Restaurants lack hands to carry dishes. They need a restaurant tray delivery robot: a wheeled machine that brings full trays from the kitchen to the tables by itself and takes used dishes back. Guests, often seated, and staff take trays from either side. Staff send it off on a touchscreen; on the way it shows advertising to the people ahead of it. It shares narrow aisles with children, bags and chair legs, so it must notice people, low objects and steps down, and carry a stop button. Drinks will be spilled on it. A technician must be able to change battery, wheels and casters without taking the housing apart.

The maker assembles service machines by hand with ordinary tools, 1,500 of this one a year. It has no budget for press dies. It is a middle-priced product.

| Need | Target or limit |
|---|---|
| Load | four levels, 10 kg on each, 30 kg in all |
| Customers' serving trays | 370 x 350 mm at the rim, 326 x 304 mm at the foot, flat on every level |
| Free height over each level | at least 150 mm |
| Top level above the floor | at most 1,000 mm |
| Length, width, height | at most 620 x 480 x 1,350 mm |
| Turning round | in a 750 mm aisle |
| Mass, empty | at most 50 kg |
| Top speed | 2 m/s |
| Stop from 1.2 m/s, fully loaded | within 0.6 m |
| Floor | ramps of 5 degrees, sills of 8 mm |
| Shift on one charge | 8 hours, driving a fifth of the time |
| Existing charging dock | contacts 44 and 64 mm above the floor, 29.4 V, 5 A |
| Screens | touchscreen from 9 inch, upright advertising picture from 13 inch |

The designer's answer:

**What a full robot asks of two tyres**

I start with the ramp. At 45 kg empty and 30 kg of dishes, pulling away at 0.5 m/s² on 5 degrees with a rolling resistance of 0.02 takes 75 × (9.81 × (0.087 + 0.02) + 0.5) = 116 N. That is 4 N m on each of two 140 mm wheels. A 5.5 inch hub motor gives 5 N m rated and 13 N m peak, with no gearbox to make noise. At 2 m/s it turns at 273 rpm. A 170 mm wheel would reach about 180 mm high on a bump, into the plane where I want the laser scanner.

The wheels go in the middle of the length. Under the rear end, 185 mm further back, they would need only front casters, but the head would then sweep 500 mm from the turning centre, a circle of 1 m. From the middle it sweeps a circle of about 650 mm.

Casters at both ends and drive wheels between them need some give, or the tyres hang over every dip. The obvious answer is a spring on each drive wheel. But a spring presses equally hard whether the trays are full or empty. For a safe 150 N of grip at friction 0.6 it would take 250 N of the empty robot's 441 N off the casters that keep a tall body upright. So I make each side a rocker. Its pivot carries the body, the drive wheel sits 110 mm ahead of it and a rear caster 75 mm behind, and load is shared by lever. I estimate 168 N on the two tyres empty and 253 N laden, to be confirmed on scales. A small coil-over damper, pressing (54 − 38) × 2.3 = 37 N, settles the rocker. Rubber stops end its travel at 5 degrees, or 9.6 mm at the wheel. The front casters are rigid: springs there would let the body dive when it brakes.

The rocker is 20 mm thick 6061-T6, milled, since it combines reamed bores, an axle slot and a heel. Its weakest place is the 8 mm bridge above the axle. If a knock puts 450 N on the stop, 42 mm beyond the axle, the bridge sees 450 × 42 / 213 = 89 MPa. Even doubled by the notch at the slot's corners, that stays below the yield of about 240 MPa.

**Open on both sides**

Four corner posts would stand in the way of hands and trays. A single front column leaves three sides free, but each shelf bracket would then carry 98 N at 193 mm, 19 N m. With a narrow rear post as well, it carries 49 N at 53 mm, 2.6 N m. I take column and post, 374 mm apart, with both long sides open.

The housing carries no dishes. On the three shelves, load goes from tray to a steel frame, then brackets, three 20 x 40 mm aluminium uprights, a 6 mm aluminium deck plate, four pairs of turned posts, and a 5 mm S355 bottom plate. The 2 mm S355 tray frame spans 280 mm. Beside its openings the two flanged rails see 50 N × 126 mm / 140 mm³ = 45 MPa, against a yield of 355 MPa. Each bracket hangs on spring pins in the uprights, so its height doesn't depend on the grip of slot nuts.

At 1,500 a year without press dies, the steel plates and brackets are laser-cut and, where needed, bent on a press brake. Visible shells justify moulds: ABS for body and covers, PC-ABS for trays, polycarbonate for the gloss front and the light bars' diffusers. Every moulding then needs draft, and no mould would release the white body whole. I part column and post from the deck surround at 336 mm, on a seam that leans 3 degrees.

The levels are 202 mm apart. Between a shelf's mat and the underside above, 176 mm stay free.

**Eyes, screens and the floor ahead**

The scanner looks out of a slot between base and deck, at 172 to 192 mm. The neck under the deck stands behind it, so it sees more than half a circle. It misses a bag strap or a step down, so a small depth camera in the lower edge of the head looks at the floor ahead, and another in the base looks up at people. Ultrasonic sensors cover the rear.

The 10.1 inch touchscreen leans back 33 degrees for someone standing. The 14.5 inch advertising panel is upright in the column. The latching stop button lies partly sunk in the hood behind the head.

**Stopping, and what happens without power**

I brake at 1.35 m/s²: 1.2² / (2 × 1.35) = 0.53 m. By my estimate the laden tyres slide at about 1.7 m/s² and the rear casters would lift at 2.4, so it skids before it tips. With the load 50 mm forward the tyres slide at 1.5. Braking that hard would stop it in 1.2² / (2 × 1.5) = 0.48 m, but leave no margin.

The stop button has two channels. One makes the driver brake; the other drops the drive relay 1.5 s later. If power fails, relays load the motors with resistors and later short them. From 1.2 m/s the resistors brake with 80 N, which falls with speed: the laden robot rolls 75 × 1.2² / 80 = 1.35 m, or about 0.9 m with rolling resistance. That is too far, so the wheel brakes it still lacks must also shorten this stop to 0.6 m. There is no mechanical brake. That saves cost and lets staff push a dead robot by a release switch, but on a ramp it creeps without power. It mustn't be parked there. Both hub motors need spring-applied brakes that even when worn hold at least 80 × 9.81 × 0.087 × 0.07 / 2 = 2.4 N m, for a laden robot at its mass limit, with a release that works on a flat battery and that staff hold while pushing; this adds cost and mass.

**Battery, wires and spills**

The dock's 29.4 V suits seven lithium-ion cells in series: 25.2 V × 15 Ah = 378 Wh, of which I use 340. At a mean of 40 W that is 8.5 hours. Two nickel-plated brass strips, 76 mm long, meet the dock's contacts and forgive sideways error.

Motor leads loop from the axles to the driver under the support plate. One trunk rises through the deck plate into the column. Each tray has its own lead and keyed socket.

The lowest tray is a closed dish, pushed onto four rubber buffers without a single hole in its floor. Below it an 8 mm rubber lip surrounds the opening over the electronics.

**Building it and getting back in**

Rockers are built between their cheeks, then screwed to the bottom plate with bridge, bay and posts. The support plate follows with driver and sensors, then the base shells, the deck with its uprights, the column, post and head, and then the shelves, tilted in round the post. Computer and power board go in through the deck opening. Casters, wheels and battery go in from below, and come out the same way. Scanner, base camera, speakers and dampers are worse: the upper body must first be lifted off its four posts.

**Against the brief**

- Load: met on paper for centred loads, 10 kg a level and 30 kg in all. The trays reach far out beside their frames, so 10 kg near an edge is to be tested.
- Serving trays: met on all four levels. The lowest has a deeper dish with a smaller floor, and over a 1.5 mm mat like the shelves' the tray would rest on the sloping sides, about 7 mm above the mat. So the mat there is 12 mm thick, which gives the tray about 3 mm of play and costs about 1 kg.
- Free height: met, 176 mm over the mats and 165 mm over the rims at the tightest level.
- Top level: met, 891 mm.
- Size: met, 561 x 430 x 1,203 mm; the head overhangs the 510 mm base.
- Turning: met, about 650 mm.
- Mass: met, 45 kg, which leaves 5 kg for the wheel brakes.
- Speed: 2 m/s by the drive's rating; to be tested.
- Stop: 0.53 m by calculation, which leaves 0.07 m, or 0.06 s, for the delay before it brakes; to be tested, above all with the load forward. Without power: missed, about 0.9 m until it has wheel brakes.
- Ramps: climbing met by calculation on a dry floor, with 143 N rated and 253 × 0.6 = 152 N of grip against 116 N. Downhill the grip left for braking is small, so it goes at 0.3 m/s. Standing there without power: missed, since without wheel brakes it creeps at about 0.25 m/s.
- Sills: to be tested at 0.3 m/s. Lifting 287 N on the front casters by 8 mm takes 2.3 J, and the robot brings 3.4 J. From rest it climbs only about 2 mm. Stopped at a sill, it therefore backs off 0.1 m and takes a run; 0.3² / (2 × 0.5) = 0.09 m is enough to reach 0.3 m/s. Where something stands close behind it, it must wait.
- Shift: to be checked once the wheel brakes are chosen; 8.5 hours without them, at an assumed mean of 40 W. They draw current while they are held open, and for 8 hours the pair may take 340 / 8 − 40 = 2.5 W on average, or 12.5 W while it drives. Driving half of the time at full electrical load, it lasts about 5. The 40 W isn't shown yet: at full load the 12 V units alone draw 3.4 A × 12 V = 41 W, before the robot moves. If the mean measured over a shift is too high, the battery must grow or the units must draw less.
- Dock: met, strips centred at 44 and 64 mm.
- Screens: met, 10.1 and 14.5 inch.
- Noticing people, low objects and steps: to be tested.
- Spills: to be tested, especially at the shelves' light bars.
- Service: met for battery, wheels and casters.
- Price: not costed.

**What I do next**

The model that follows doesn't have the wheel brakes yet. These five steps hold up its release.

1. Choose the brakes, find room for them at the hubs and work out their release by hand.
2. Test the braking with the load forward.
3. Test the run-up on a sill.
4. Measure the mean power over a shift, and settle the battery's size.
5. Test how it notices people, low objects and steps, then loads near a tray's edge, and spills.

design.py (build123d, millimetres) builds the pieces and their assembly, and ends with product, the parts list, where each made piece names the folder of its shop programs. Its other words: bodies: what moves as one, the first standing still; joins: how the copies of a body hold; joints: a tree, each at 0 in the pose drawn; holds_by: the pair that keeps a setting, or hand, or load; stops: copies that meet at the end of a range; loops: pins that close a linkage; rolls: how it runs on the floor; springs: their two ends; cables: drawn only; order: each copy with the way it comes from, and how far; show: about six seconds of the product at work; along: threaded on before the wire is fixed; carries: the load of its use; yearly: how many are made in a year; spec: the ratings, loads, sizes and flows of such a product; drives: what moves each axis; tools: tool points with their payload. Part 1 of 4:

FILE: design.py
"""Restaurant tray delivery robot: four levels between a front column and a rear post, on two hub motors, each in a sprung rocker with a rear caster."""
import functools
import math

from build123d import *


# The robot faces -y. A plan is (half width, half length, corner radius, radius of the sides, radius of the ends), then the rear corners' radius if it differs.
BODY = (215, 255, 82, 2200, 1100, 92)
WALL, THIN = 3.4, 2.5  # white shells; black mouldings
GAP = 0.4  # seam between two mouldings
DRAFT, SHUT_OFF = 1, 3.5  # lean of walls; of faces along which the mould's halves meet
WELL_D, WELL_WALL, WELL_FLOOR = 9, 1.8, 2.5  # sunk screw seats
SPRUE_HOLE = 7  # left where a sprue is drilled out
BOSS_D, PILOT_D = 7, 2.8  # for 3.5 mm thread-forming screws
PC_PILOT_D = 3.1  # for the same screws in polycarbonate
SMALL_BOSS_D, SMALL_PILOT_D = 5.8, 2.3  # for 2.9 mm ones
CLEAR = {2.9: 3.4, 3: 3.4, 3.5: 4.2, 4: 4.5, 5: 5.5, 6: 6.6, 8: 9}
WELL_CLEAR = {**CLEAR, 4: 5.2}  # large mouldings stray more
CLINCH_HOLE, STANDOFF_D, STANDOFF_H = {4: 5.4, 5: 6.4}, 4.2, 14  # self-clinching nuts and standoffs

# Base shells
SKIRT_Z, SKIRT_DIP, SKIRT_TOP, SKIRT_WALL = 25, 77, 141, 3.5
SKIRT_RAMP = ((-222, 36), (-182, 45))  # y and radius of the two bends of its top edge
SKIRT_WELLS = [(s * x, y) for s in (1, -1) for x, y in ((90, -233), (193, -104), (193, 104))]
SKIRT_WELL_TOP = 66
INSERT = [(-91, 97), (-14, 97), (-7, 90), (168, 90), (174, 124), (-85, 120)]  # y, z
INSERT_DEPTH = 1.6
BASE_TOP = 160
SHOULDER = [(8.2, 70), (9.4, SKIRT_TOP), (26, BASE_TOP)]  # inset from the plan, z
FASCIA_Y = -168
NECK = (120, 128, 26, 3000, 3000)
COVER_WELLS = [(s * 92, y) for s in (1, -1) for y in (-148, 172)]
FACET_AT, FACET_LEAN = (0, -236, 136), 22
FACET_LOW, FACET_HIGH = (54, 113), (82, 166)  # half width, z
SILL_HALF, SILL_Z, SILL_DEPTH = 66, (103, 111, 114), 1.8  # the bevelled step under the facet: foot and top of the bevel, top of the step
CAMERA_WINDOW, WINDOW_T = (72, 28, 6), 1.5
LENS_AT, LENS_D = (44, 7), 7  # the small round window beside it, on the facet
POD_AT, POD_WIDTH, POD_LEAN = (119, -238, SKIRT_TOP), 38, 15  # the raised pad in the left shoulder: foot of its face
FASCIA_SCREWS = [(s * 92, -218, 130) for s in (1, -1)]
LAMP_AT, LAMP_TURN, LAMP = (122, -240, 106), 7, (68, 8, 6)  # front light bars: middle of the face; length, height, depth
DOCK_HALF, DOCK_TOP, DOCK_Y, DOCK_SPLAY = 85, 112, 249, 3

# Column, post and hood
UPPER = (213.5, 253.5, 80.5, 2200, 1100, 104)  # the plan of deck surround, column and post
BAND_Z, LEDGE_Z, COLLAR_Z = 214, 246, 1005
SEAM_Z, SEAM_DRAFT = 336, 3  # column and post part from the deck surround here
SURROUND_HOLE, SURROUND_SCREWS = 4.8, [(s * x, y) for s in (1, -1) for x, y in ((176, 194), (183, -199))]
LEAN, HOOD_RISE = 33, 3
COLUMN_FACE, HOOD_AT, HOOD_END, HOOD_BLEND = 47, (-130, 1173), -97, 18  # depth behind the head's glass; y, z on the hood; y and radius of its tip's upper edge
KNEE = 70
SPLIT, POST_SPLIT = 31.5, 206  # where white meets black: behind the column's face; y on the post
FRONT_TEE = [(-256, 116, 100, LEDGE_Z), (0, 171, 34, LEDGE_Z)]  # y, half width, sweep, ledge
REAR_TEE = [(256, 58, 120, LEDGE_Z, 1022, 36), (200, 92, 112, LEDGE_Z, 1049, 58), (0, 171, 34, LEDGE_Z, 1100, 80)]  # also top, shoulder
COLUMN_BACK, POST_FACE = -183, 191
LINER_TEE = [(-223, 123, 94, 248), (-203, 120, 97, 247), (COLUMN_BACK, 103, 114, 246)]
POST_TEE = [(POST_SPLIT + 1, 88, 114, 247, 1045, 55), (POST_FACE, 83, 119, 246, 1040, 51)]
LINER_FOOT = 240
HOOD_ROWS = [(123, -223, 79, 1142, 38, 38), (120, -203, 86, 1137, 60, 40), (103, COLUMN_BACK, 96, 1130, 80, 42)]  # x, y, depth, z, knee, brow
PANEL_HALF, PANEL_Z, PANEL_R = 94, (300, 1030), 36
PANEL_FACE = [(-254, 298), (-243, 343), (-251.5, 584), (-247.5, 608), (-247.5, 946), (-242.5, 970), (-242.5, PANEL_Z[1] + 2)]  # y, z
PANEL_SEAT, PANEL_TAB, PANEL_BRACES, PANEL_LEDGE, PANEL_FOOT = -239, 3.5, (570, 860), 7, 376  # the column shell backs its rim, and all of it below PANEL_FOOT
PANEL_RIM, PANEL_RIBS = 1.8, (410, 450, 490, 530)
PANEL_SCREWS = [(s * x, PANEL_SEAT, z) for x, z in ((50, 314), (84, 490), (84, PANEL_BRACES[0]), (84, 947)) for s in (1, -1)]
PANEL_SPRUES = [(0, PANEL_SEAT, z) for z in (580, 955)]  # stubs of the two gates, below and above the display
DISPLAY, DISPLAY_Z, DISPLAY_Y = (176, 325), 775.5, -247.5
DISPLAY_EAR = 0.6
DISPLAY_SCREWS = [(s * 30, PANEL_SEAT, DISPLAY_Z + k * 174) for s in (1, -1) for k in (1, -1)]
HEAD_WINDOW = (100, 64, 1095)  # width, height, z
STOP_SINK, STOP_SCOOP, STOP_HOLE = 9, 21, 22.3  # the stop button lies sunk behind the head, in an IEC 60947-5-1 panel hole

# Trays
TRAY, SHELF, SHELF_SHIFT = (195, 186, 60, 2400, 8000), (195, 193, 66, 2400, 8000), 7  # a shelf reaches round the post
TRAY_Y = (COLUMN_BACK + POST_FACE) / 2
DECK_LEVEL, TRAY_PITCH = 281, 202  # height of the lowest light bar
SHELVES = [DECK_LEVEL + k * TRAY_PITCH for k in (1, 2, 3)]
TRAY_FLOOR, TRAY_RIM, TRAY_EDGE, TRAY_BELLY = 2, 15, -6, -22  # heights from the light bar
FRAME_Z, FRAME_T, FRAME_HALF, FRAME_LIP = -7.5, 2, (78, 152), 11.5
TRAY_RIBS, UNDERCOVER_SEAT = range(-126, 127, 28), 1.5
TRAY_SCREWS = [(s * 60, k * 84) for s in (1, -1) for k in (1, -1)]
FRAME_SCREWS = [(s * 55, k * 140) for s in (1, -1) for k in (1, -1)]
DECK_FLOOR, DECK_RIM, DECK_BORDER = 268, 294, 252
DECK_SEATS, SEAT_GRIP = [(s * 125, k * 118) for s in (1, -1) for k in (1, -1)], 0.2  # blind sockets that are pushed over rubber buffers
BAR_X, BAR_Y, BAR_LENGTH, BAR_HEIGHT, BAR_DEPTH, BAR_TIP = 185, 19, 162, 9, 11, 20  # its seat; along the tray
CARRIER_T = 1.5
BAR_DIFFUSER = (BAR_LENGTH, BAR_HEIGHT, BAR_DEPTH - CARRIER_T, 1.5)
LEAD_Z, LEAD_HOLE = -15.5, (14, 10, 4)  # where the light bars' lead enters a shelf, with its plug
TRAY_SOCKET, TRAY_SOCKET_Y = (14, 11, 9), 21  # under each tray, between two ribs
MAT_T, DECK_MAT, SHELF_MAT = 1.5, (290, 284, 3), (326, 308, 32)
DECK_MAT_T = 12  # lifts a serving tray's foot clear of the deep dish's sloping sides
SHELL_ROWS = (372, SHELVES[1] - 35, SHELVES[2] - 35)
FRONT_SCREWS = [(s * 106, -231, z) for z in SHELL_ROWS for s in (1, -1)]
REAR_SCREWS = [(s * 40, 235, z) for z in SHELL_ROWS for s in (1, -1)]
HOOD_SCREWS = [(s * 88, y, z) for y, z in ((-225, 1040), (-180, 1112)) for s in (1, -1)]

# Head, in its own frame: z out of the glass, y up the screen
HEAD_AT = (0, -253, 1122)
HEAD = (143, 97, 46, 900, 1300)
BEZEL_DEPTH, BEZEL_RIM, HEAD_DEPTH, HEAD_SEAT = 27, 3, 45.5, 55
GLASS_T, TAPE_T = 1.8, 0.6
SCREEN, LCD = (217, 136), (229, 149, 4.5)  # 10.1 inch, 16:10
BEZEL_SCREWS = [(s * 126, k * 52, -20) for s in (1, -1) for k in (1, -1)]
HEAD_SCREWS = [(s * 36, k * 22, -HEAD_SEAT) for s in (1, -1) for k in (1, -1)]
HEAD_BOARD_SCREWS = [(s * 60, k * 40, -35) for s in (1, -1) for k in (1, -1)]
MICROPHONES = [(s * 96, -46) for s in (1, -1)]
HEAD_PORTS = {"supply": (-18, 8, 6, 7), "network": (-1, 16, 16, 13.5), "video": (18, 6, 15, 10)}  # x, then the size of a JST XH, an RJ45 and an HDMI type A socket
HEAD_WAY_SLOT, DISPLAY_BOARD = (56, 26, 4), (-110, 10)  # for their plugs; up the display
PANEL_SOCKET, TOUCH_SOCKET, CAMERA_SOCKET = (-41, 6), (-81, 6), (6, -38)  # of the flat cable, on head board and touchscreen; of the floor camera
FLOOR_CAMERA, FLOOR_CAMERA_AT, CAMERA_EAR = (44, 20, 14), (0, -80, -45), 1.5  # in the lower edge of the head
FLOOR_CAMERA_SCREWS = [(s * 29, -77, -35) for s in (1, -1)]

# Chassis
PLATE_Z, PLATE_T = 27, 5
FLOOR = PLATE_Z + PLATE_T
HATCH_T, HATCH_SCREWS = 4, [(s * x, y) for s in (1, -1) for x, y in ((48, -104), (94, -4), (94, 80))]
HATCHWAY = [(86, -96, 5), (86, 23, 4), (77, 23, 4), (77, 121.5, 3)]  # half outline: battery and driver come out downward
SUPPORT_Z, SUPPORT_T, SUPPORT_HALF, BRACKET_T = 108, 4, 108, 2
SIDE_WAY, REAR_WAY = (92, 45), 124  # slots for cables
CABLE_SLOTS = {"side": (16, 60, 6), "rear": (130, 18, 6), "lidar": (16, 16, 6), "head": (58, 30, 5)}
EDGING, EDGING_LIP, COAMING = 1, (3, 1.5), 8  # round the manhole the lip stands high, and keeps spills out
SUPPORT = SUPPORT_Z + SUPPORT_T
DECK_Z, DECK_T = 217, 6
DECK = DECK_Z + DECK_T
POST_D = 20
POSTS = [(s * x, y) for s in (1, -1) for x, y in ((70, -108), (96, 105))]
TRUNK_Y = -108
MANHOLE = [(30, TRUNK_Y - 12, 8), (30, -90, 8), (82, -90, 8), (82, 118, 8)]  # half outline: under the deck tray, over fuses, power board and computer
LIDAR_D, LIDAR_Z = 62, 148
LIDAR_SCREWS = [(s * 18, k * 14) for s in (1, -1) for k in (1, -1)]
SEAT_SCREWS = [(s * 47, k * 12) for s in (1, -1) for k in (1, -1)]
CAMERA, CAMERA_BACK, CAMERA_PITCH = (90, 25, 20), 26, 45  # its back lies so deep behind the facet
CAMERA_FOOT_SCREWS = [(s * 64, -200) for s in (1, -1)]
BATTERY, BATTERY_Y, OUTLET = (170, 110, 68), -40, (-56, 61, 13)
BAY_T, BAY_PLAY, PAD_T, PAD_FITTED = 1.5, 0.5, 6, 4
BAY_ROOF = PLATE_Z + BATTERY[2] + PAD_FITTED
BAY_SCREWS = [(s * 97, k * 18) for s in (1, -1) for k in (1, -1)]
DRIVER, DRIVER_Y, SOCKET_H = (150, 97, 31), 68, 8  # it hangs under the support plate, with its sockets toward the hatch
DRIVER_SOCKETS = {"left": (40, 22, 36, 14), "right": (-40, 22, 36, 14), "supply": (-24, -26, 18, 12), "logic": (-46, -26, 12, 8), "can": (16, -26, 10, 8)}  # x, forward, width, length
DRIVER_SCREWS = [(s * 70, k * 30) for s in (1, -1) for k in (1, -1)]
COMPUTER, COMPUTER_Y = (130, 100, 36), -42
FRONT_PORTS, REAR_PORTS, PORT_Z = {"service": -22, "lidar": 0, "network": 22, "camera": 44}, {"right": -30, "serial": -10, "left": 30, "supply": 50}, 22
COMPUTER_SCREWS = [(s * 72, k * 32) for s in (1, -1) for k in (1, -1)]
SPEAKERS, SPEAKER_EAR = [(s * 146, -100) for s in (1, -1)], 25
BOARD_T, POWER_Z, CONTROL_Z = 1.6, SUPPORT_Z + STANDOFF_H, DECK_Z + STANDOFF_H
POWER_BOARD, POWER_Y = (160, 96), 66
CONTROL_BOARD, CONTROL_AT = (104, 66), (140, -40)
BRAKE_BOARD, BRAKE_Y, BRAKE_Z = (136, 66), 170, FLOOR + STANDOFF_H
POWER_SCREWS, CONTROL_SCREWS, BRAKE_SCREWS = ([(s * (w / 2 - 5), k * (h / 2 - 5)) for s in (1, -1) for k in (1, -1)] for w, h in (POWER_BOARD, CONTROL_BOARD, BRAKE_BOARD))
POWER_PLUGS = {"battery": (-56, 40), "drive": (-32, 40), "strips": (-71, -29), "socket": (-62, -32), "switch": (-48, -8), "logic": (-35, -26), "stop": (-35, -36),
               "charge": (34, -36), "computer": (70, -14), "head": (70, 14), "display": (70, 25), "control": (48, 42)}
CONTROL_PLUGS = {"power": (30, -27), "can": (12, -27), "computer": (0, -27), **{f"tray {k + 1}": (8 * k - 37, -27) for k in range(4)}, "lamps": (-34, 27), "sensors": (8, 27), "charge": (31, 27)}
BRAKE_PLUGS = {"drive in": (-32, -10), "drive out": (-32, -25), "logic in": (-49, -10), "logic out": (-49, -25), "release": (-42, 24)}
MAIN_FUSE = (-59.25, 22.6)
BAR_BOARD, LAMP_BOARD, LIGHT_BOARD_T, BAR_TAPE_SLOT = (156, 6), (62, 5), 1, (7, 2.4)
DOCK_SEAT, DOCK_SCREWS, DOCK_BOLTS = 215, [(s * 52, 54) for s in (1, -1)], [(s * 45, 180) for s in (1, -1)]  # y of the panel's seat; x, z of its screws; x, y of the bracket's
STRIP, STRIP_ROWS, STRIP_PITCH, STRIP_SINK = (76, 14, 6), (44, 64), 56, 7
DOCK_ROW, SONAR_X, SWITCH_X, SOCKET_X, RELEASE_AT = 92, 64, -30, 28, (-72, 60)
ROCKER_HOLE = (19.2, 12.9)  # cut-out of a 21 x 15 rocker switch
DOCK_RIM, STRIP_WASHER, LUG_T, LUG_REACH, LUG_H = 7, 0.5, 0.8, 8, 7
STRIP_HOLES = [k * STRIP_PITCH / 2 for k in (1, -1, 0)]  # two fixing screws and the terminal

# Running gear
WHEEL_D, TYRE_W, TRACK = 140, 45, 340
AXLE_Z, AXLE_D, AXLE_FLATS, AXLE_END = WHEEL_D / 2, 15, 12, 112
# The body stands on the two front casters and on the pivots of two rockers. Each rocker shares its load between the drive wheel ahead and a caster behind.
# The tyres bear 168 N empty and 253 N with 30 kg on. In a hard stop they slide before the rear casters can lift.
ARM_X, ARM_W, ARM_LENGTH, ARM_HEEL, ARM_R, ARM_SWING = 128, 20, 110, 75, 14, 5  # ARM_LENGTH and ARM_HEEL: from the pivot to the axle and to the caster
ARM_TOE, TOE_HALF, CAP_GAP, CAP_T, CAP_PITCH = 164, 9, 0.3, 10, 30
HEEL_T, HEEL_END, CASTER_PAD, PAD_SINK = 18, 24, 6, 13.6
PIN_D, PIN_SPIGOT, BUSH_D, BUSH_FLANGE = 12, 8, 14, 1
CHEEK_GAP = ARM_W + 2 * BUSH_FLANGE + 0.4
DAMPER_Y, DAMPER_LENGTH, EYE_D, EYE_SLOT = 50, 73, 8, (26, 11)  # from the pivot; eye to eye
BUFFER, BUFFER_STUD, BUFFER_Y = 15, 10, -42
CHEEK_T, CHEEK_ENDS, CHEEK_FOOT, CHEEK_SCREWS = 4, (-36, 18), 26, [(17, -27), (17, 9)]
CASTER_X, CASTER_Y, CASTER_D, CASTER_H, TRAIL, CASTER_PLATE, CASTER_PITCH, CASTER_WELL = 136, -188, 63, 82, 16, 56, 42, 101
CASTER_SWAY, WELL_HORN = 4, 22  # a rear caster moves so far fore and aft with its rocker; a well opens to the corner from so far inside its axis
CASTERS = [(s * x, y) for x, y in ((CASTER_X, CASTER_Y), (ARM_X, ARM_LENGTH + ARM_HEEL)) for s in (1, -1)]
BRIDGE_HALF, BRIDGE_LEG, BRIDGE_LIP, BRIDGE_SCREWS = 35, 75, 18, [(s * 62, k * 50) for s in (1, -1) for k in (1, -1)]

# Frame
SHEET = 3
UPRIGHT_X, UPRIGHT_TOP, REAR_TOP = 60, 1030, 920
FRAME_FRONT, FRAME_REAR = COLUMN_BACK - 9, POST_FACE + 9  # the faces that carry the tray brackets
BRACKET_HALF, BRACKET_ROW, BRACKET_REACH, LINER_SCREW_X = 72, 9, 66, 36
HEAD_BRACKET_ROWS = (998, 1022)
DOWEL, DOWEL_FREE, DOWEL_ROW, HEAD_DOWEL_Z = (4, 18), 4.4, 20, 1008  # spring pins in the uprights set the height of every bracket; their ends stand free, at 4.6 across at most
DOWEL_SLOT, SLOT_DROP = (7, 5), 0.2  # a bracket hangs by the upper edge of its slots
FOOT_HOLE, FOOT_ROW, SLOT_PITCH = 20, 42, 20


def sin(a):
    return math.sin(math.radians(a))


def cos(a):
    return math.cos(math.radians(a))


def tan(a):
    return math.tan(math.radians(a))


UP, DOWN, FORE, AFT, LEFT = Vector(0, 0, 1), Vector(0, 0, -1), Vector(0, -1, 0), Vector(0, 1, 0), Vector(1, 0, 0)
HEAD_PLACE = Pos(HEAD_AT) * Rot(90 - LEAN, 0, 0)
FACET_PLACE = Pos(FACET_AT) * Rot(90 - FACET_LEAN, 0, 0)
STOP_PLACE = Pos(0, *HOOD_AT) * Rot(HOOD_RISE, 0, 0) * Pos(0, 0, -STOP_SINK)
LAMP_PLACES = [Pos(s * LAMP_AT[0], *LAMP_AT[1:]) * Rot(0, 0, s * LAMP_TURN) * Rot(90, 0, 0) * Pos(0, 0, -LAMP[2]) for s in (1, -1)]
BAR_PLACES = [Location(Plane((s * BAR_X, BAR_Y, 0), (0, s, 0), (s * cos(DRAFT), 0, -sin(DRAFT)))) for s in (1, -1)]
POD_PLACE = Pos(POD_AT) * Rot(0, 0, LAMP_TURN) * Rot(90 - POD_LEAN, 0, 0)
DRIVER_PLACE = Pos(0, DRIVER_Y, SUPPORT_Z) * Rot(180, 0, 0)
CONTROL_PLACE = Pos(*CONTROL_AT, CONTROL_Z) * Rot(0, 0, -90)
COLUMN_SCREWS = [(s * LINER_SCREW_X, FRAME_FRONT + SHEET, z + BRACKET_ROW) for z in SHELVES for s in (1, -1)]
POST_SCREWS = [(s * LINER_SCREW_X, FRAME_REAR - SHEET, z + BRACKET_ROW) for z in SHELVES for s in (1, -1)]


# ---------------------------------------------------------------- outlines and plain bodies

def plan_arcs(plan):
    """The eight tangent arcs of a rounded rectangle with crowned sides: centre, radius, first angle, sweep."""
    a, b, front, side, end, rear = (*plan, plan[2])[:6]
    s, e = Vector(a - side, 0), Vector(0, b - end)
    d = (e - s).length
    u = (e - s) / d

    def corner(r):
        along = ((side - r) ** 2 - (end - r) ** 2 + d * d) / (2 * d)
        c = s + u * along + Vector(-u.Y, u.X) * math.sqrt((side - r) ** 2 - along ** 2)
        return c, *(math.degrees(math.atan2(w.Y, w.X)) for w in (c - s, c - e))

    def half(r, other):
        (c, p, q), before = corner(r), corner(other)[1]
        return [(s, side, -before, before + p), (c, r, p, q - p), (e, end, q, 180 - 2 * q), (Vector(-c.X, c.Y), r, 180 - q, q - p)]

    return half(rear, front) + [(-centre, radius, first + 180, sweep) for centre, radius, first, sweep in half(front, rear)]


def crowned(plan, inset=0.0, z=0.0):
    return Wire([Edge.make_circle(radius - inset, Plane(centre + UP * z, (cos(first), sin(first), 0), UP), 0, sweep) for centre, radius, first, sweep in plan_arcs(plan)])


def tiers(plan, rows):
    """A body on a crowned plan, through rising rows (inset, z) or (inset, z, radius of that edge)."""
    section = [(-rows[0][0] - 12, rows[0][1]), *((-row[0], *row[1:]) for row in rows), (-rows[-1][0] - 12, rows[-1][1])]
    ends = path(section, close=False).order_edges()
    faces = [Face(crowned(plan, -p.X, p.Y)) for p in (ends[0] @ 1, ends[-1] @ 0)]
    for centre, radius, first, sweep in plan_arcs(plan):
        way = Vector(cos(first), sin(first))
        plane = Plane(centre + way * radius, way, way.cross(UP))
        faces += [Face.revolve(plane * edge, sweep, Axis(centre, UP)) for edge in ends[1:-1]]
    return Solid(Shell(faces)).fix()


def path(points, plane=Plane.XY, close=True):
    """Lines through points (u, v); a third number rounds that corner."""
    corners, nodes, edges = [Vector(p[0], p[1]) for p in points], [], []
    for k, p in enumerate(corners):
        r = points[k][2] if len(points[k]) > 2 else 0
        if r:
            u, v = (corners[k - 1] - p).normalized(), (corners[(k + 1) % len(corners)] - p).normalized()
            half = u.get_angle(v) / 2
            nodes.append((p + u * (r / tan(half)), p + (u + v).normalized() * (r / sin(half) - r), p + v * (r / tan(half))))
        else:
            nodes.append((p,))
    for k, node in enumerate(nodes):
        if len(node) == 3:
            edges.append(Edge.make_three_point_arc(*map(plane.from_local_coords, node)))
        after = nodes[(k + 1) % len(nodes)][0]
        if (close or k < len(nodes) - 1) and (after - node[-1]).length > 1e-6:
            edges.append(Edge.make_line(plane.from_local_coords(node[-1]), plane.from_local_coords(after)))
    return Wire(edges)


def beside(points, by, close=True):
    """The same corners, moved square to the left of the line."""
    moved = []
    for k, p in enumerate(points):
        ways = [(Vector(*b[:2]) - Vector(*a[:2])).normalized() for a, b, there in ((points[k - 1], p, close or k), (p, points[(k + 1) % len(points)], close or k < len(points) - 1)) if there]
        a, b = (Vector(-w.Y, w.X) for w in (ways[0], ways[-1]))
        q = Vector(*p[:2]) + (a + b) * (by / (1 + a.dot(b)))
        moved.append((q.X, q.Y, p[2] - math.copysign(1, ways[0].cross(ways[-1]).Z) * by) if len(p) > 2 else (q.X, q.Y))
    return moved


def both(half):
    return half + [(-p[0], *p[1:]) for p in reversed(half)]


def oblong(width, height, radius, u=0.0, v=0.0):
    return [(u + s * width / 2, v + k * height / 2, radius) for s, k in ((1, -1), (1, 1), (-1, 1), (-1, -1))]


def at_y(y):
    return Plane.XZ.offset(-y)


def across(points, x0, x1):
    return Solid.extrude(Face(path(points, Plane.YZ.offset(x0))), (x1 - x0, 0, 0))


def drafted(points, plane, depth, angle=DRAFT):
    """A prism on an anticlockwise outline that narrows by the angle away from its plane."""
    return Solid.make_loft([path(points, plane), path(beside(points, abs(depth) * tan(angle)), plane.offset(depth))], ruled=True)


def block(x0, x1, y0, y1, z0, z1):
    return Solid.make_box(abs(x1 - x0), abs(y1 - y0), abs(z1 - z0), Plane((min(x0, x1), min(y0, y1), min(z0, z1))))


def peg(at, way, length, d, draft=0.0):
    """A round bar from a point; with draft it widens along the way."""
    plane = Plane(Vector(at), z_dir=way)
    return Solid.make_cone(d / 2, d / 2 + length * tan(draft), length, plane) if draft else Solid.make_cylinder(d / 2, length, plane)


def well(at, way, depth, wall=WELL_WALL):
    """The outside of a sunk screw seat, from the face that it stands on toward its mouth."""
    return peg(at, way, depth, WELL_D + 2 * wall, DRAFT)


def well_bore(at, way, depth, screw, floor=WELL_FLOOR):
    return peg(Vector(at) + way * floor, way, depth, WELL_D, DRAFT) + peg(Vector(at) - way, way, floor + 2, WELL_CLEAR[screw])


def bosses(points, way, length, d=BOSS_D):
    return [peg(p, way, length, d, DRAFT / 2) for p in points]


def pilots(points, way, depth, d=PILOT_D):
    return [peg(Vector(p) - way, way, depth + 1, d, -DRAFT / 2) for p in points]


def rib(a, b, z0, z1, root=1.5, lean=0.6):
    """A rib between two points of the plan, from its root at z0 to its tip at z1."""
    a, b = Vector(*a), Vector(*b)
    plane = Plane(((a.X + b.X) / 2, (a.Y + b.Y) / 2, z0), x_dir=(b - a).normalized(), z_dir=UP)
    return drafted([p[:2] for p in oblong((b - a).length, root, 0)], plane, z1 - z0, lean)


def tee(y, half, sweep, ledge, top, shoulder=0, inset=0.0):
    """Column or post seen from the front, sweeping out into the deck."""
    return path(both([(300, 180), (300, ledge - inset), (half - inset, ledge - inset, sweep + inset), (half - inset, top - inset, shoulder and shoulder - inset)]), at_y(y))


def lean_y(depth, z):
    """y at height z of the plane that lies so deep behind the head's glass."""
    return HEAD_AT[1] + depth / cos(LEAN) + (z - HEAD_AT[2]) * tan(LEAN)


def spine(y, depth, hood_z, knee, brow, end=-60, start=COLLAR_Z):
    """The column seen from the side: upright, leaning behind the head, then the hood."""
    knee_z = HEAD_AT[2] + (y - lean_y(depth, HEAD_AT[2])) / tan(LEAN)
    brow_z = (hood_z + (lean_y(depth, 0) - HOOD_AT[0]) * tan(HOOD_RISE)) / (1 - tan(LEAN) * tan(HOOD_RISE))
    return [(y, start), (y, knee_z, knee), (lean_y(depth, brow_z), brow_z, brow), (end, hood_z + (end - HOOD_AT[0]) * tan(HOOD_RISE))]


def spine_at(d, end=-60):
    return spine(d - UPPER[1], COLUMN_FACE + d, HOOD_AT[1] - d / cos(HOOD_RISE), KNEE - d, KNEE - d, end)


def hood_tip(ahead=0.0):
    """All that lies behind the slanted end of the hood, which blends into its crowned top."""
    y, z = spine_at(0, HOOD_END)[-1]
    edge = beside([(y + 32, z - 82), (y, z - 2, HOOD_BLEND), (y - 12, z + 2)], ahead, close=False)
    section = Face(path([*edge, (edge[-1][0], z + 100), (100, z + 100), (100, edge[0][1])], Plane.YZ))
    crown = Axis((0, y, z - UPPER[4]), (0, cos(HOOD_RISE), sin(HOOD_RISE)))
    return Solid.revolve(section.rotate(crown, -12), 24, crown)


# ---------------------------------------------------------------- the skin

def under_skirt_edge(drop=0.0):
    (y0, r0), (y1, r1) = SKIRT_RAMP
    edge = beside([(-300, SKIRT_DIP), (y0, SKIRT_DIP, r0), (y1, SKIRT_TOP, r1), (300, SKIRT_TOP)], -drop, close=False)
    return across([(-300, -60), *edge, (300, -60)], -300, 300)


def skirt_cone(inset=0.0, z0=SKIRT_Z):
    return tiers(BODY, [(inset + (z - SKIRT_Z) * tan(1.2), z) for z in (z0, 170)])


@functools.cache
def skirt_body(inset=0.0, z0=SKIRT_Z):
    solid = (skirt_cone(inset, z0) & under_skirt_edge(inset)).solid()
    bevel = 4.5 - 0.59 * inset
    rim = [e for e in solid.edges() if min(v.Z for v in e.vertices()) > SKIRT_DIP - 10 and sum(abs(f.normal_at(e @ 0.5).Z) < 0.1 for f in solid.faces() if any(e.is_same(x) for x in f.edges())) == 1]
    return solid.chamfer(bevel, None, rim)


def insert_prism(side, grow=0.0):
    return across(beside([(y, z, 2.5) for y, z in INSERT], -grow), side * 196, side * 260)


@functools.cache
def shoulder_body(inset=0.0):
    (a, z0), (b, z1), (c, z2) = SHOULDER
    return tiers(BODY, [(a + inset, z0 - inset), (b + inset, z1 - 0.37 * inset, 8 - inset), (c + 0.45 * inset, z2 - inset, 6 - inset)])


def neck_body(inset=0.0, z0=BASE_TOP - 8):
    return tiers(NECK, [(inset + (z0 - BASE_TOP) * tan(2), z0), (inset + (DECK_Z - 1 - BASE_TOP) * tan(2), DECK_Z - 1 - inset, 6 - inset)])


def facet_cut(grow=0.0):
    """The scoop in which the depth camera looks upward."""
    outline = beside([(x, z, 8) for x, z in both([FACET_LOW, FACET_HIGH])], -grow)
    return drafted(outline, at_y(-222), 40, -12) & (FACET_PLACE * block(-200, 200, -100, 100, -grow, 100))


def sill_cut(grow=0.0):
    (low, knee, top), face = SILL_Z, SHOULDER[0][0] + 0.6 + grow
    outline = oblong(2 * (SILL_HALF + grow), top - low + 10 + 2 * grow, 1 + grow, 0, (top + low - 10) / 2)
    return drafted(outline, at_y(-236), 16, -DRAFT) - tiers(BODY, [(face - SILL_DEPTH * 2, 3 * low - 2 * knee), (face + SILL_DEPTH, knee), (face + SILL_DEPTH, top + 10)])


def pod_body(inset=0.0):
    x, y, z = POD_AT
    outline = both([(POD_WIDTH / 2 - inset, z - 1.5), (POD_WIDTH / 2 - inset, BASE_TOP - 2 - inset, 5 - inset)])
    return drafted([(x + u, *rest) for u, *rest in outline], at_y(y - 4), -36, -3) & (POD_PLACE * block(-50, 50, -50, 50, -60, -inset))


@functools.cache
def fascia_body(inset=0.0):
    roof = across([(-300, 0), (0, 0), (0, BASE_TOP - inset + (2 - FASCIA_Y) * tan(DRAFT) - 0.2), (-300, BASE_TOP - inset - (298 + FASCIA_Y) * tan(DRAFT) - 0.2)], -300, 300)
    return ((shoulder_body(inset) + pod_body(inset)) & roof) - facet_cut(inset) - sill_cut(inset)


def lamp_pocket(side, grow=0.0):
    x, y, z = LAMP_AT
    outline = oblong(LAMP[0] + 1 + 2 * grow, LAMP[1] + GAP + 2 * grow, 3 + grow, side * (x - 0.4), z)
    return drafted(outline, at_y(y + 14), 40, -DRAFT) & (LAMP_PLACES[side < 0] * block(-100, 100, -50, 50, -grow, 60))


@functools.cache
def front_body(inset=0.0):
    low = tiers(UPPER, [(inset, SEAM_Z - 20), (inset, COLLAR_Z)]) & front_tee(inset)
    collar = low.faces().sort_by(Axis.Z)[-1] & block(-200, 200, -300, SPLIT + 3 - UPPER[1], 0, 1200)
    return low + Solid.sweep(collar.face(), path(spine_at(0), Plane.YZ, False))


def front_tee(inset):
    return Solid.make_loft([tee(*row, 1100, 0, inset) for row in FRONT_TEE], ruled=True)


def rear_tee(inset):
    return Solid.make_loft([tee(*row, inset) for row in REAR_TEE])


@functools.cache
def surround_body(inset=0.0):
    return tiers(UPPER, [(inset - 1.5, BAND_Z - inset), (inset + 0.1, SEAM_Z + 8)]) & (front_tee(inset) + rear_tee(inset))


@functools.cache
def rear_body(inset=0.0):
    return tiers(UPPER, [(inset, SEAM_Z - 20), (inset, 1200)]) & rear_tee(inset * 1.1)


def opening_outline(inset=0.0):
    """The edge of the white deck surround, in plan."""
    y0, y1 = SPLIT - UPPER[1], POST_SPLIT
    return beside(both([(126, y0), (201, y0 + 13, 86), (208, 0, 2400), (201, y1, 92)]), inset)


def opening(inset=0.0, z0=150, z1=1300):
    return Solid.extrude(Face(path(opening_outline(inset), Plane.XY.offset(z0))), (0, 0, z1 - z0))


def behind_column(grow=0.0):
    """The room behind the white edge of the leaning part and under the hood."""
    edge = spine_at(SPLIT - grow, 0)
    return across([*edge, (0, COLLAR_Z)], -310, 310)


def above_seam(lift=0.0):
    """All above the deck surround; the seam has draft toward both ends."""
    return across(both([*[(y, SEAM_Z + lift + (y - 240) * tan(SEAM_DRAFT)) for y in (120, 340)], (340, 1300)]), -320, 320)


def panel_outline(inset=0.0):
    return beside(both([(PANEL_HALF, PANEL_Z[0], PANEL_R), (PANEL_HALF, PANEL_Z[1], 4)]), inset)


def tee_loft(rows, inset, top=()):
    """A liner's body; its last row is the face toward the trays."""
    way = math.copysign(1, rows[0][0] - rows[-1][0])
    ys = [rows[0][0], *(row[0] + way * inset * 0.4 for row in rows[1:-1]), rows[-1][0] + way * inset]
    insets = [inset] * (len(rows) - 1) + [inset * (0.45 if len(rows) > 2 else 0.8)]
    return Solid.make_loft([tee(y, row[1], row[2], row[3] - (inset - i), *(top or row[4:]), inset=i) for y, i, row in zip(ys, insets, rows)], ruled=True)


@functools.cache
def liner_body(inset=0.0):
    return tee_loft(LINER_TEE, inset, (COLLAR_Z + 40, 0))


@functools.cache
def post_body(inset=0.0):
    return tee_loft(POST_TEE, inset)


@functools.cache
def hood_body(inset=0.0):
    rows = [(x - inset * i, y - inset * j, depth - inset * j, z + inset * j, knee, brow) for (x, y, depth, z, knee, brow), (i, j) in zip(HOOD_ROWS, ((1.1, 0), (1, 0.4), (0.45, 1)))]
    rows = [(-r[0], *r[1:]) for r in rows] + rows[::-1]
    return Solid.make_loft([path([*spine(*r[1:], end=-60, start=COLLAR_Z - 40), (-60, 1200), (-260, 1200), (-260, COLLAR_Z - 40)], Plane.YZ.offset(r[0])) for r in rows], ruled=True)


def liner_ends(lift=0.0):
    """The height of the column liner; both of its ends have draft."""
    return across([(-260, LINER_FOOT - 1 + lift), (-140, LINER_FOOT + 1 + lift), (-140, COLLAR_Z - 1.2 - lift), (-260, COLLAR_Z + 0.2 - lift)], -310, 310)


def post_notch(grow=0.0, z0=TRAY_EDGE - 4, way=1):
    """Where a shelf and its undercover stand clear of the post."""
    outline = beside(both([(POST_TEE[1][1] + 2, TRAY[1], 6), (POST_TEE[1][1] + 20, TRAY[1] + 50)]), -grow)
    return drafted(outline, Plane.XY.offset(z0), way * 30, -SHUT_OFF)


def tray_body(inset=0.0):
    i = inset
    outside = tiers(SHELF, [(i, TRAY_EDGE - i), (i + 1, 5 - 0.3 * i), (5 + 0.8 * i, TRAY_RIM - i, 3 - i)])
    return Pos(0, SHELF_SHIFT) * outside - post_notch(i) - dish(i, 27, TRAY_FLOOR, 13, TRAY_RIM)


def dish(grow, low_inset, floor, high_inset, rim):
    """The hollow of a tray."""
    slope = (low_inset - high_inset) / (rim - floor)
    return tiers(TRAY, [(low_inset - 0.4 * grow, floor - grow, 6 + grow), (high_inset - 0.4 * grow - slope * (1 + grow), rim + 1)])


def bar_window(side, grow=0.0, open_below=False):
    """The opening for a light bar and its two pointed tips."""
    half, h = BAR_LENGTH / 2, BAR_HEIGHT / 2
    low = -h - 3 * open_below
    outline = beside(both([(half + BAR_TIP + 1.5 * open_below, low), (half + BAR_TIP + 0.3, 2 - h), (half + 4, h)]), -0.3 - grow)
    return BAR_PLACES[side < 0] * drafted(outline, Plane.XY.offset(CARRIER_T), 40, -3)


def bar_seat(side, top):
    """The wall behind a light bar, with a notch for its lead."""
    half, low = BAR_LENGTH / 2 + BAR_TIP, -BAR_HEIGHT / 2 - 1
    seat = BAR_PLACES[side < 0] * across([(low, 0), (low, -1.3), (top, -2), (top, 0)], -half, half)
    return seat - BAR_PLACES[side < 0] * drafted(both([(6, low - 1), (5, 3)]), Plane.XY.offset(1), -6, 0)


def deck_body(inset=0.0):
    i = inset
    border = Solid.make_loft([path(opening_outline(GAP + i + k), Plane.XY.offset(z)) for k, z in ((0, LEDGE_Z - 3 - i), (0.4, DECK_BORDER - 2 - 0.4 * i), (2.4 - 0.6 * i, DECK_BORDER - i))], ruled=True)
    tray = tiers(TRAY, [(0.5 + i, LEDGE_Z - 2.5 - i / 2), (1.5 + i, DECK_LEVEL + 5 - 0.3 * i), (5 + 0.7 * i, DECK_RIM - i, 3 - i)]) - dish(i, 40, DECK_FLOOR, 12, DECK_RIM)
    return Pos(0, -TRAY_Y) * border + tray


def undercover_body(inset=0.0):
    dished = tiers(SHELF, [(27 + 0.3 * inset, TRAY_BELLY + inset, 8 - inset), (3 + 0.5 * inset, TRAY_EDGE - 2.5 + inset), (0.3 + inset, TRAY_EDGE - 0.2 + 1.5 * inset)])
    return Pos(0, SHELF_SHIFT) * dished - post_notch(inset, 0, -1)


def head_back_body(inset=0.0):
    i = inset
    return tiers(HEAD, [(22 + 0.3 * i, i - HEAD_DEPTH, 8 - i), (4 + i, 0.5 * i - 35, 6 - i), (3.2 + i, 3 + i - BEZEL_DEPTH)])


# ---------------------------------------------------------------- mouldings of the base

def skirt_wells(wall=WELL_WALL, top=SKIRT_WELL_TOP):
    return [well((x, y, FLOOR), UP, top - FLOOR, wall) for x, y in SKIRT_WELLS]


def skirt_mouth(grow=0.0):
    return tiers(BODY, [(7.6 - grow, 60), (9.1 - grow, 150)])


def skirt_web(x, y, z0=SKIRT_TOP, z1=FLOOR + 1, root=2.8, lean=0.6):
    way = Vector(0, -1) if abs(x) < 100 else Vector(math.copysign(1, x), 0)
    return rib(Vector(x, y) + way * 5.5, Vector(x, y) + way * 30, z0, z1, root, lean)


def over_web(x, z):
    """The room in which a web stands back, for the fascia or the base cover."""
    inset, edge = (7.7, SKIRT_DIP) if abs(x) < 100 else (8.8, SKIRT_TOP)
    return tiers(BODY, [(inset + (edge - h) * tan(SHUT_OFF), h) for h in (z, 190)])


def dock_notch(grow=0.0):
    return drafted(both([(DOCK_HALF + GAP + grow, DOCK_TOP + GAP + grow, 8), (DOCK_HALF + GAP + grow + DOCK_TOP * tan(DOCK_SPLAY), 0)])[::-1], at_y(236), -30, -DRAFT)


def make_skirt():
    with BuildPart() as skirt:
        add(skirt_body())
        chamfer(skirt.faces().sort_by(Axis.Z)[0].edges(), 1.2)
        add(skirt_body(SKIRT_WALL, SKIRT_Z - 5), mode=Mode.SUBTRACT)
        add(skirt_mouth(), mode=Mode.SUBTRACT)
        for x, y in SKIRT_WELLS:  # a web ties each screw seat to the wall
            add((skirt_web(x, y) & skirt_body(SKIRT_WALL / 2, SKIRT_Z - 5)) - over_web(x, SKIRT_WELL_TOP - 1))
        add(skirt_wells())
        add([well_bore((x, y, FLOOR), UP, SKIRT_WELL_TOP - FLOOR, 4) for x, y in SKIRT_WELLS], mode=Mode.SUBTRACT)
        add([insert_prism(side, GAP) - skirt_cone(INSERT_DEPTH) for side in (1, -1)], mode=Mode.SUBTRACT)
        add(dock_notch(), mode=Mode.SUBTRACT)
    return skirt.part


def make_side_insert(side=1):
    with BuildPart() as insert:
        add(insert_prism(1))
        add(skirt_cone(0.2), mode=Mode.INTERSECT)
        add(skirt_cone(INSERT_DEPTH), mode=Mode.SUBTRACT)
        if side < 0:
            mirror(about=Plane.YZ, mode=Mode.REPLACE)
    return insert.part


def make_left_insert():
    return make_side_insert(1)


def make_right_insert():
    return make_side_insert(-1)


def lidar_hole(grow=0.0, height=20):
    return peg((0, FASCIA_Y, BASE_TOP - 10), UP, height, LIDAR_D + 4 + 2 * grow)


def make_base_cover():
    with BuildPart() as cover:
        add(shoulder_body())
        add(neck_body())
        add(shoulder_body(THIN) + neck_body(THIN), mode=Mode.SUBTRACT)
        add(under_skirt_edge(5), mode=Mode.SUBTRACT)
        add(across([(-300, 0), (FASCIA_Y - 2, 0), (FASCIA_Y + 1, 240), (-300, 240)], -300, 300), mode=Mode.SUBTRACT)
        add([well((x, y, SUPPORT), UP, BASE_TOP - 1 - SUPPORT) for x, y in COVER_WELLS])
        add([well_bore((x, y, SUPPORT), UP, 55, 4) for x, y in COVER_WELLS], mode=Mode.SUBTRACT)
        add(lidar_hole(), mode=Mode.SUBTRACT)
        with BuildSketch(Plane.XY.offset(DECK_Z)):  # posts and manhole
            add(Face(path(both(MANHOLE))))
            with Locations(*POSTS):
                Circle(POST_D / 2 + 1)
        extrude(amount=-6, mode=Mode.SUBTRACT)
    return cover.part


def camera_opening(grow=0.0):
    return drafted(oblong(CAMERA_WINDOW[0] - 5 + 2 * grow, CAMERA_WINDOW[1] - 7 + 2 * grow, 3 + grow, 0, FACET_AT[2] - 1), at_y(-220), 30, -DRAFT)


def camera_rebate(grow=0.0):
    outline = oblong(CAMERA_WINDOW[0] + 0.6 + 2 * grow, CAMERA_WINDOW[1] + 0.6 + 2 * grow, CAMERA_WINDOW[2] + grow)
    return FACET_PLACE * drafted(outline, Plane.XY.offset(-2.5 - grow), 6, -FACET_LEAN - 8)


def lens_rebate(grow=0.0):
    return FACET_PLACE * peg((*LENS_AT, -WINDOW_T - grow), UP, 3 + grow, LENS_D + 0.4 + 2 * grow, FACET_LEAN + 3)


def make_fascia():
    with BuildPart() as fascia:
        add(fascia_body())
        add(fascia_body(THIN), mode=Mode.SUBTRACT)
        add([b & fascia_body(THIN / 2) for b in (*bosses(FASCIA_SCREWS, FORE, 30), lamp_pocket(1, 1.8), lamp_pocket(-1, 1.8), camera_rebate(1.8))])
        add([lamp_pocket(1), lamp_pocket(-1), camera_rebate(), camera_opening(), lidar_hole()], mode=Mode.SUBTRACT)
        add([lens_rebate(), peg((FACET_PLACE * Pos(*LENS_AT, -WINDOW_T)).position + AFT * 8, FORE, 10, LENS_D - 2.6, DRAFT)], mode=Mode.SUBTRACT)
        add([peg((place * Pos(0, 0, -5)).position, FORE, 8, 6) for place in LAMP_PLACES], mode=Mode.SUBTRACT)  # lamp leads
        add(pilots(FASCIA_SCREWS, FORE, 20, PC_PILOT_D), mode=Mode.SUBTRACT)
        add(under_skirt_edge(5), mode=Mode.SUBTRACT)
        add(block(-300, 300, FASCIA_Y - GAP, 300, 0, 240), mode=Mode.SUBTRACT)
    return fascia.part


# ---------------------------------------------------------------- mouldings of column and post

def stop_hole():
    return STOP_PLACE * peg((0, 0, -6), UP, 60, STOP_HOLE)


def stop_scoop(grow=0.0):
    r = STOP_SCOOP + grow
    return STOP_PLACE * drafted(both([(r + 3, -80), (r, r, r - 3)]), Plane.XY.offset(-grow), 30, 0)


def head_window():
    return drafted(oblong(*HEAD_WINDOW[:2], 8, 0, HEAD_WINDOW[2]), at_y(-170), 80, -DRAFT)


def panel_return():
    return drafted(panel_outline(-2.4), at_y(PANEL_SEAT + PANEL_TAB), 22, -DRAFT)


def panel_window():
    return drafted(panel_outline(), at_y(PANEL_SEAT + PANEL_TAB + 1), 30, -DRAFT)


def make_deck_surround():
    seats = [(x, y, DECK) for x, y in SURROUND_SCREWS]
    with BuildPart() as surround:
        add(surround_body())
        add([surround_body(WALL), opening()], mode=Mode.SUBTRACT)
        add([b & surround_body(WALL / 2) for b in (*bosses(seats, UP, 40), panel_return())])
        add([p & surround_body(WALL - 0.6) for p in pilots(seats, UP, 30)], mode=Mode.SUBTRACT)
        add([panel_window(), above_seam()], mode=Mode.SUBTRACT)
    return surround.part

def make_column_shell():
    with BuildPart() as shell:
        add(front_body())
        add(front_body(WALL), mode=Mode.SUBTRACT)
        add([opening(0, 150, COLLAR_Z), behind_column(), hood_tip()], mode=Mode.SUBTRACT)
        # the return round the front panel
        add([b & front_body(WALL / 2) for b in (panel_return(), stop_scoop(WALL), *bosses(FRONT_SCREWS + HOOD_SCREWS, FORE, 30))])
        add([panel_window(), head_window(), stop_scoop(), stop_hole()], mode=Mode.SUBTRACT)
        add([p & front_body(WALL - 0.6) for p in pilots(FRONT_SCREWS + HOOD_SCREWS, FORE, 25)], mode=Mode.SUBTRACT)
        add(above_seam(GAP / 2), mode=Mode.INTERSECT)
        with BuildSketch(at_y(PANEL_SEAT + PANEL_TAB)):  # the panel's seat: a foot that reaches into the deck surround, two ledges, two braces and screw tabs
            add(Face(path(both([(PANEL_HALF - 2 * GAP, PANEL_Z[0] + 2 * GAP, PANEL_R - 2 * GAP), (PANEL_HALF - 2 * GAP, PANEL_FOOT)]))))
            with Locations(*[(s * (PANEL_HALF + 1 - PANEL_LEDGE / 2), PANEL_Z[1]) for s in (1, -1)]):
                Rectangle(PANEL_LEDGE, PANEL_Z[1] - SEAM_Z - 2, align=(Align.CENTER, Align.MAX))
            with Locations(*[(0, z) for z in PANEL_BRACES]):
                Rectangle(2 * PANEL_HALF + 2, 40)
            with Locations(*[(x, z) for x, _, z in PANEL_SCREWS if z > PANEL_FOOT and z not in PANEL_BRACES]):
                RectangleRounded(22, 22, 4)
            with Locations(*[(x, z) for x, _, z in PANEL_SCREWS]):
                Circle(CLEAR[2.9] / 2, mode=Mode.SUBTRACT)
            with Locations((0, PANEL_BRACES[1]), (0, PANEL_SPRUES[0][2])):
                Circle(SPRUE_HOLE / 2, mode=Mode.SUBTRACT)
        extrude(amount=PANEL_TAB)
    return shell.part


def make_post_shell():
    with BuildPart() as shell:
        add(rear_body())
        add([rear_body(WALL), opening()], mode=Mode.SUBTRACT)
        add(above_seam(GAP / 2), mode=Mode.INTERSECT)
        add([b & rear_body(WALL / 2) for b in bosses(REAR_SCREWS, AFT, 30)])
        add(pilots(REAR_SCREWS, AFT, 14.5), mode=Mode.SUBTRACT)
    return shell.part


def panel_body(inset=0.0):
    face = beside(PANEL_FACE, -inset, close=False)
    return across([*face, (-200, face[-1][1]), (-200, face[0][1])], -130, 130) & tiers(UPPER, [(0.3 + inset, PANEL_Z[0] - 20), (0.3 + inset, PANEL_Z[1] + 10)])


def panel_prism(inset=0.0):
    return drafted(panel_outline(GAP + inset), at_y(PANEL_SEAT), 20)


def make_front_panel():
    with BuildPart() as panel:
        add(panel_body())
        add(panel_prism(), mode=Mode.INTERSECT)
        add(panel_body(THIN) & panel_prism(PANEL_RIM), mode=Mode.SUBTRACT)  # leaves a rim all round, which lies on the column shell
        ribs = [drafted([p[:2] for p in oblong(2 * PANEL_HALF - 3, 1.3, 0, 0, z)], at_y(PANEL_SEAT), 12, -DRAFT / 2) for z in PANEL_RIBS]
        add([b & panel_body(THIN / 2) for b in ribs + bosses(PANEL_SCREWS + DISPLAY_SCREWS, FORE, 25, SMALL_BOSS_D) + bosses(PANEL_SPRUES, FORE, 25, 4)])
        add([p & panel_body(THIN - 0.9) for p in pilots(PANEL_SCREWS + DISPLAY_SCREWS, FORE, 14, SMALL_PILOT_D)], mode=Mode.SUBTRACT)
        with BuildSketch(at_y(-240)):
            with Locations((0, DISPLAY_Z)):
                RectangleRounded(DISPLAY[0] + 0.6, DISPLAY[1] + 0.6, 1.5)
        extrude(amount=15, mode=Mode.SUBTRACT)
    return panel.part


def tongue_slots(y):
    """Where the tray brackets pass through a liner, with their clinch nuts."""
    return [drafted(oblong(2 * BRACKET_HALF + 2, SHEET + 4, 1, 0, z + FRAME_Z - FRAME_T - SHEET / 2 - 1), at_y(y + 4), 8, 0) for z in SHELVES]


def lead_holes(y):
    return [drafted(oblong(*LEAD_HOLE, 0, z + LEAD_Z), at_y(y + 4), 8, 0) for z in SHELVES]


def make_column_liner():
    ahead = block(-115, 115, -235, -215, 255, COLLAR_Z)  # where its screw seats reach into the shell
    with BuildPart() as liner:
        add(liner_body())
        add(liner_body(THIN), mode=Mode.SUBTRACT)
        room = liner_body(THIN / 2) + ahead
        add([well(p, AFT, 52) & room for p in FRONT_SCREWS + COLUMN_SCREWS])
        add([well_bore(p, AFT, 52, 3.5) for p in FRONT_SCREWS] + [well_bore(p, AFT, 10, 4) for p in COLUMN_SCREWS], mode=Mode.SUBTRACT)
        add(tongue_slots(COLUMN_BACK) + lead_holes(COLUMN_BACK), mode=Mode.SUBTRACT)
        add(opening(GAP / 2) + ahead, mode=Mode.INTERSECT)
        add(liner_ends(), mode=Mode.INTERSECT)
    return liner.part


def make_post_liner():
    with BuildPart() as liner:
        add(post_body())
        add(post_body(THIN), mode=Mode.SUBTRACT)
        add([opening(GAP / 2) & across([(150, LINER_FOOT + 1), (260, LINER_FOOT - 1), (260, 1100), (150, 1100)], -300, 300)], mode=Mode.INTERSECT)
        add([well(p, FORE, p[1] - POST_FACE - 1) for p in REAR_SCREWS + POST_SCREWS])
        add([well_bore(p, FORE, 50, 3.5) for p in REAR_SCREWS] + [well_bore(p, FORE, 10, 4) for p in POST_SCREWS], mode=Mode.SUBTRACT)
        add(tongue_slots(POST_FACE), mode=Mode.SUBTRACT)
    return liner.part


def above_collar(drop=0.0):
    return across([(-260, COLLAR_Z + 0.2 - drop), (0, COLLAR_Z + 3 - drop), (0, 1300), (-260, 1300)], -310, 310)


def hood_end(inset=0.0):
    """The wall that closes the tip of the hood."""
    return (hood_tip(THIN + 1 - inset) - hood_tip(0.5 + inset)) & (front_body(WALL + GAP) + (hood_body(THIN / 2) & behind_column(-1)))


def make_hood_liner():
    with BuildPart() as liner:
        add(hood_body())
        add(hood_body(THIN), mode=Mode.SUBTRACT)
        add(behind_column(-GAP / 2), mode=Mode.INTERSECT)
        add(hood_tip(1), mode=Mode.SUBTRACT)
        add(hood_end())
        add([well(p, AFT, 55) & hood_body(THIN / 2) for p in HOOD_SCREWS])
        add([well_bore(p, AFT, 60, 3.5) for p in HOOD_SCREWS], mode=Mode.SUBTRACT)
        add(above_collar(), mode=Mode.INTERSECT)
        add(block(-5, 5, COLUMN_BACK - THIN + 0.2, COLUMN_BACK - 0.2, COLLAR_Z + 0.4, COLLAR_Z + 2))  # gate pad
    return liner.part


# ---------------------------------------------------------------- trays

def make_tray():
    seats = [(x, y, FRAME_Z) for x, y in TRAY_SCREWS]
    with BuildPart() as tray:
        add(tray_body())
        add(tray_body(THIN), mode=Mode.SUBTRACT)
        ribs = [rib((-160, y), (160, y), TRAY_FLOOR - 1.5, FRAME_Z) for y in TRAY_RIBS]
        add(ribs + bosses(seats, UP, TRAY_FLOOR - 1 - FRAME_Z, SMALL_BOSS_D) + bosses([(0, 0, FRAME_Z)], UP, TRAY_FLOOR - 1 - FRAME_Z, 4))  # the middle one is the sprue's stub
        add([bar_seat(side, TRAY_RIM) & tray_body(THIN / 2) for side in (1, -1)])
        add([bar_window(side, open_below=True) & block(-300, 300, -300, 300, -20, 5) for side in (1, -1)], mode=Mode.SUBTRACT)
        add(pilots(seats, UP, 7.6, SMALL_PILOT_D), mode=Mode.SUBTRACT)
    return tray.part


def tongue_notches():
    return [drafted(oblong(2 * BRACKET_HALF + 4, 70, 3, 0, k * TRAY[1]), Plane.XY.offset(TRAY_BELLY), 25, -DRAFT) for k in (1, -1)]


def make_undercover():
    seats = [(x, y, FRAME_Z - FRAME_T) for x, y in TRAY_SCREWS]
    with BuildPart() as cover:
        add(undercover_body())
        add(undercover_body(2), mode=Mode.SUBTRACT)
        add([well(p, DOWN, FRAME_Z - FRAME_T - TRAY_BELLY - 1, 1.4) for p in seats])
        add([well_bore(p, DOWN, 15, 2.9, UNDERCOVER_SEAT) for p in seats] + tongue_notches(), mode=Mode.SUBTRACT)
    return cover.part


def deck_ends(grow=0.0):
    return across([(-TRAY[1] - 0.4 - grow, 200), (TRAY[1] + 0.4 + grow, 200), (TRAY[1] - 0.9 + grow, 360), (-TRAY[1] + 0.9 - grow, 360)], -300, 300)


def deck_socket():
    """Hangs under the deck tray, stands on the deck plate and grips a buffer."""
    r, height = BUFFER / 2 - SEAT_GRIP / 2, DECK_FLOOR - 1 - DECK
    lean = height * tan(DRAFT / 2)
    return turned([(r + 0.5, 0), (r + 1.4, 0), (r + 1.4 + lean, height), (r - lean, height), (r, 1.5)])


def make_deck_tray():
    """Its dish has no opening, so that it holds what is spilled."""
    with BuildPart() as tray:
        add(deck_body())
        add(deck_body(THIN), mode=Mode.SUBTRACT)
        add(deck_ends(), mode=Mode.INTERSECT)
        add([rib((-146, y), (146, y), DECK_FLOOR - 1.5, DECK_FLOOR - 12) for y in (-90, -30, 30, 90)])
        add([rib((x, -139), (x, 139), DECK_FLOOR - 1.5, DECK_FLOOR - 13) for x in (-100, 100)])
        add([(Pos(0, 0, DECK_LEVEL) * bar_seat(side, DECK_RIM - DECK_LEVEL)) & deck_body(THIN / 2) for side in (1, -1)])
        add([Pos(x, y, DECK) * deck_socket() for x, y in DECK_SEATS])
        add([Pos(0, 0, DECK_LEVEL) * bar_window(side) for side in (1, -1)], mode=Mode.SUBTRACT)
    return tray.part


# ---------------------------------------------------------------- head

def bezel_body(inset=0.0):
    return tiers(HEAD, [(inset, -BEZEL_DEPTH - inset), (inset + 0.8, -GLASS_T - TAPE_T - inset)] if inset else [(0, -BEZEL_DEPTH), (0.8, 0, 1.2)])


def make_head_bezel():
    ledge = -GLASS_T - TAPE_T
    with BuildPart() as bezel:
        add(bezel_body())
        add([bezel_body(THIN), tiers(HEAD, [(BEZEL_RIM + 0.2, ledge), (BEZEL_RIM, 1)])], mode=Mode.SUBTRACT)
        with BuildSketch():
            RectangleRounded(LCD[0] + 2, LCD[1] + 2, 2)
        extrude(amount=-8, mode=Mode.SUBTRACT)
        add(bosses(BEZEL_SCREWS, UP, ledge - 1 - BEZEL_SCREWS[0][2]))
        add(pilots(BEZEL_SCREWS, UP, 15), mode=Mode.SUBTRACT)
    return bezel.part


def camera_notch():
    """Where the floor camera looks out of the head back."""
    (w, l, h), (_, y, z) = FLOOR_CAMERA, FLOOR_CAMERA_AT
    return drafted(oblong(w + 2 * GAP, 2 * l + 2 * GAP, 2, 0, y - l / 2), Plane.XY.offset(z + h + GAP), -h - 10, -SHUT_OFF)


def make_head_back():
    with BuildPart() as back:
        add(head_back_body())
        add(head_back_body(THIN), mode=Mode.SUBTRACT)
        add([well(p, DOWN, 28) & (head_back_body(THIN / 2) + block(-140, 140, -70, 70, -30, 0)) for p in BEZEL_SCREWS])
        add(bosses(HEAD_SCREWS, UP, HEAD_SEAT - HEAD_DEPTH + 1, BOSS_D + 1) + bosses([(x, y, -39) for x, y, _ in HEAD_SCREWS], DOWN, 5.5))
        add(bosses(HEAD_BOARD_SCREWS, DOWN, HEAD_DEPTH - 1 + HEAD_BOARD_SCREWS[0][2], SMALL_BOSS_D))
        add([b & head_back_body(THIN / 2) for b in bosses(FLOOR_CAMERA_SCREWS, DOWN, 10, SMALL_BOSS_D)])
        (x, y, _), root = HEAD_SCREWS[0], 1 - HEAD_DEPTH
        add([rib(a, b, root, root + 8) for s in (1, -1) for a, b in (((s * x, -66), (s * x, 66)), ((-112, s * y), (112, s * y)))])
        add([well_bore(p, DOWN, 30, 3.5) for p in BEZEL_SCREWS] + pilots(HEAD_SCREWS, UP, 14) + pilots(HEAD_BOARD_SCREWS, DOWN, 8.7, SMALL_PILOT_D), mode=Mode.SUBTRACT)
        add([camera_notch(), *pilots(FLOOR_CAMERA_SCREWS, DOWN, 6.4, SMALL_PILOT_D)], mode=Mode.SUBTRACT)
        add(block(-4, 4, HEAD[1] - 5, HEAD[1] - 3.1, 0.8 - BEZEL_DEPTH, 3 - BEZEL_DEPTH))  # gate pad
        with BuildSketch(Plane.XY.offset(-HEAD_DEPTH)):  # cable way and microphone ports
            RectangleRounded(*HEAD_WAY_SLOT)
            with Locations(*MICROPHONES):
                Circle(1.5)
        extrude(amount=4, mode=Mode.SUBTRACT)
    return back.part


def make_screen_tape():
    with BuildPart() as tape:
        with BuildSketch():
            add(Face(crowned(HEAD, BEZEL_RIM + 0.6)))
            RectangleRounded(LCD[0] + 2, LCD[1] + 2, 2, mode=Mode.SUBTRACT)
        extrude(amount=TAPE_T)
    return tape.part


# ---------------------------------------------------------------- light bars, mats and small mouldings

def bar_tip(side, inset=0.0):
    half, h = BAR_LENGTH / 2 + 0.2, BAR_HEIGHT / 2
    outline = [(half, -h), (half + BAR_TIP - 0.4, -h), (half + BAR_TIP - 0.4, 1.8 - h), (half + 3.6, h), (half, h)]
    if inset:
        outline = [(half + inset, inset - h), (half + BAR_TIP - 4.5 * inset, inset - h), (half + 3.9 - inset / 2, h - inset - 0.1), (half + inset, h - inset - 0.1)]
    outline = outline if side > 0 else [(-x, y) for x, y in reversed(outline)]
    return drafted(outline, Plane.XY.offset(-inset), BAR_DEPTH - 1.2, 2)
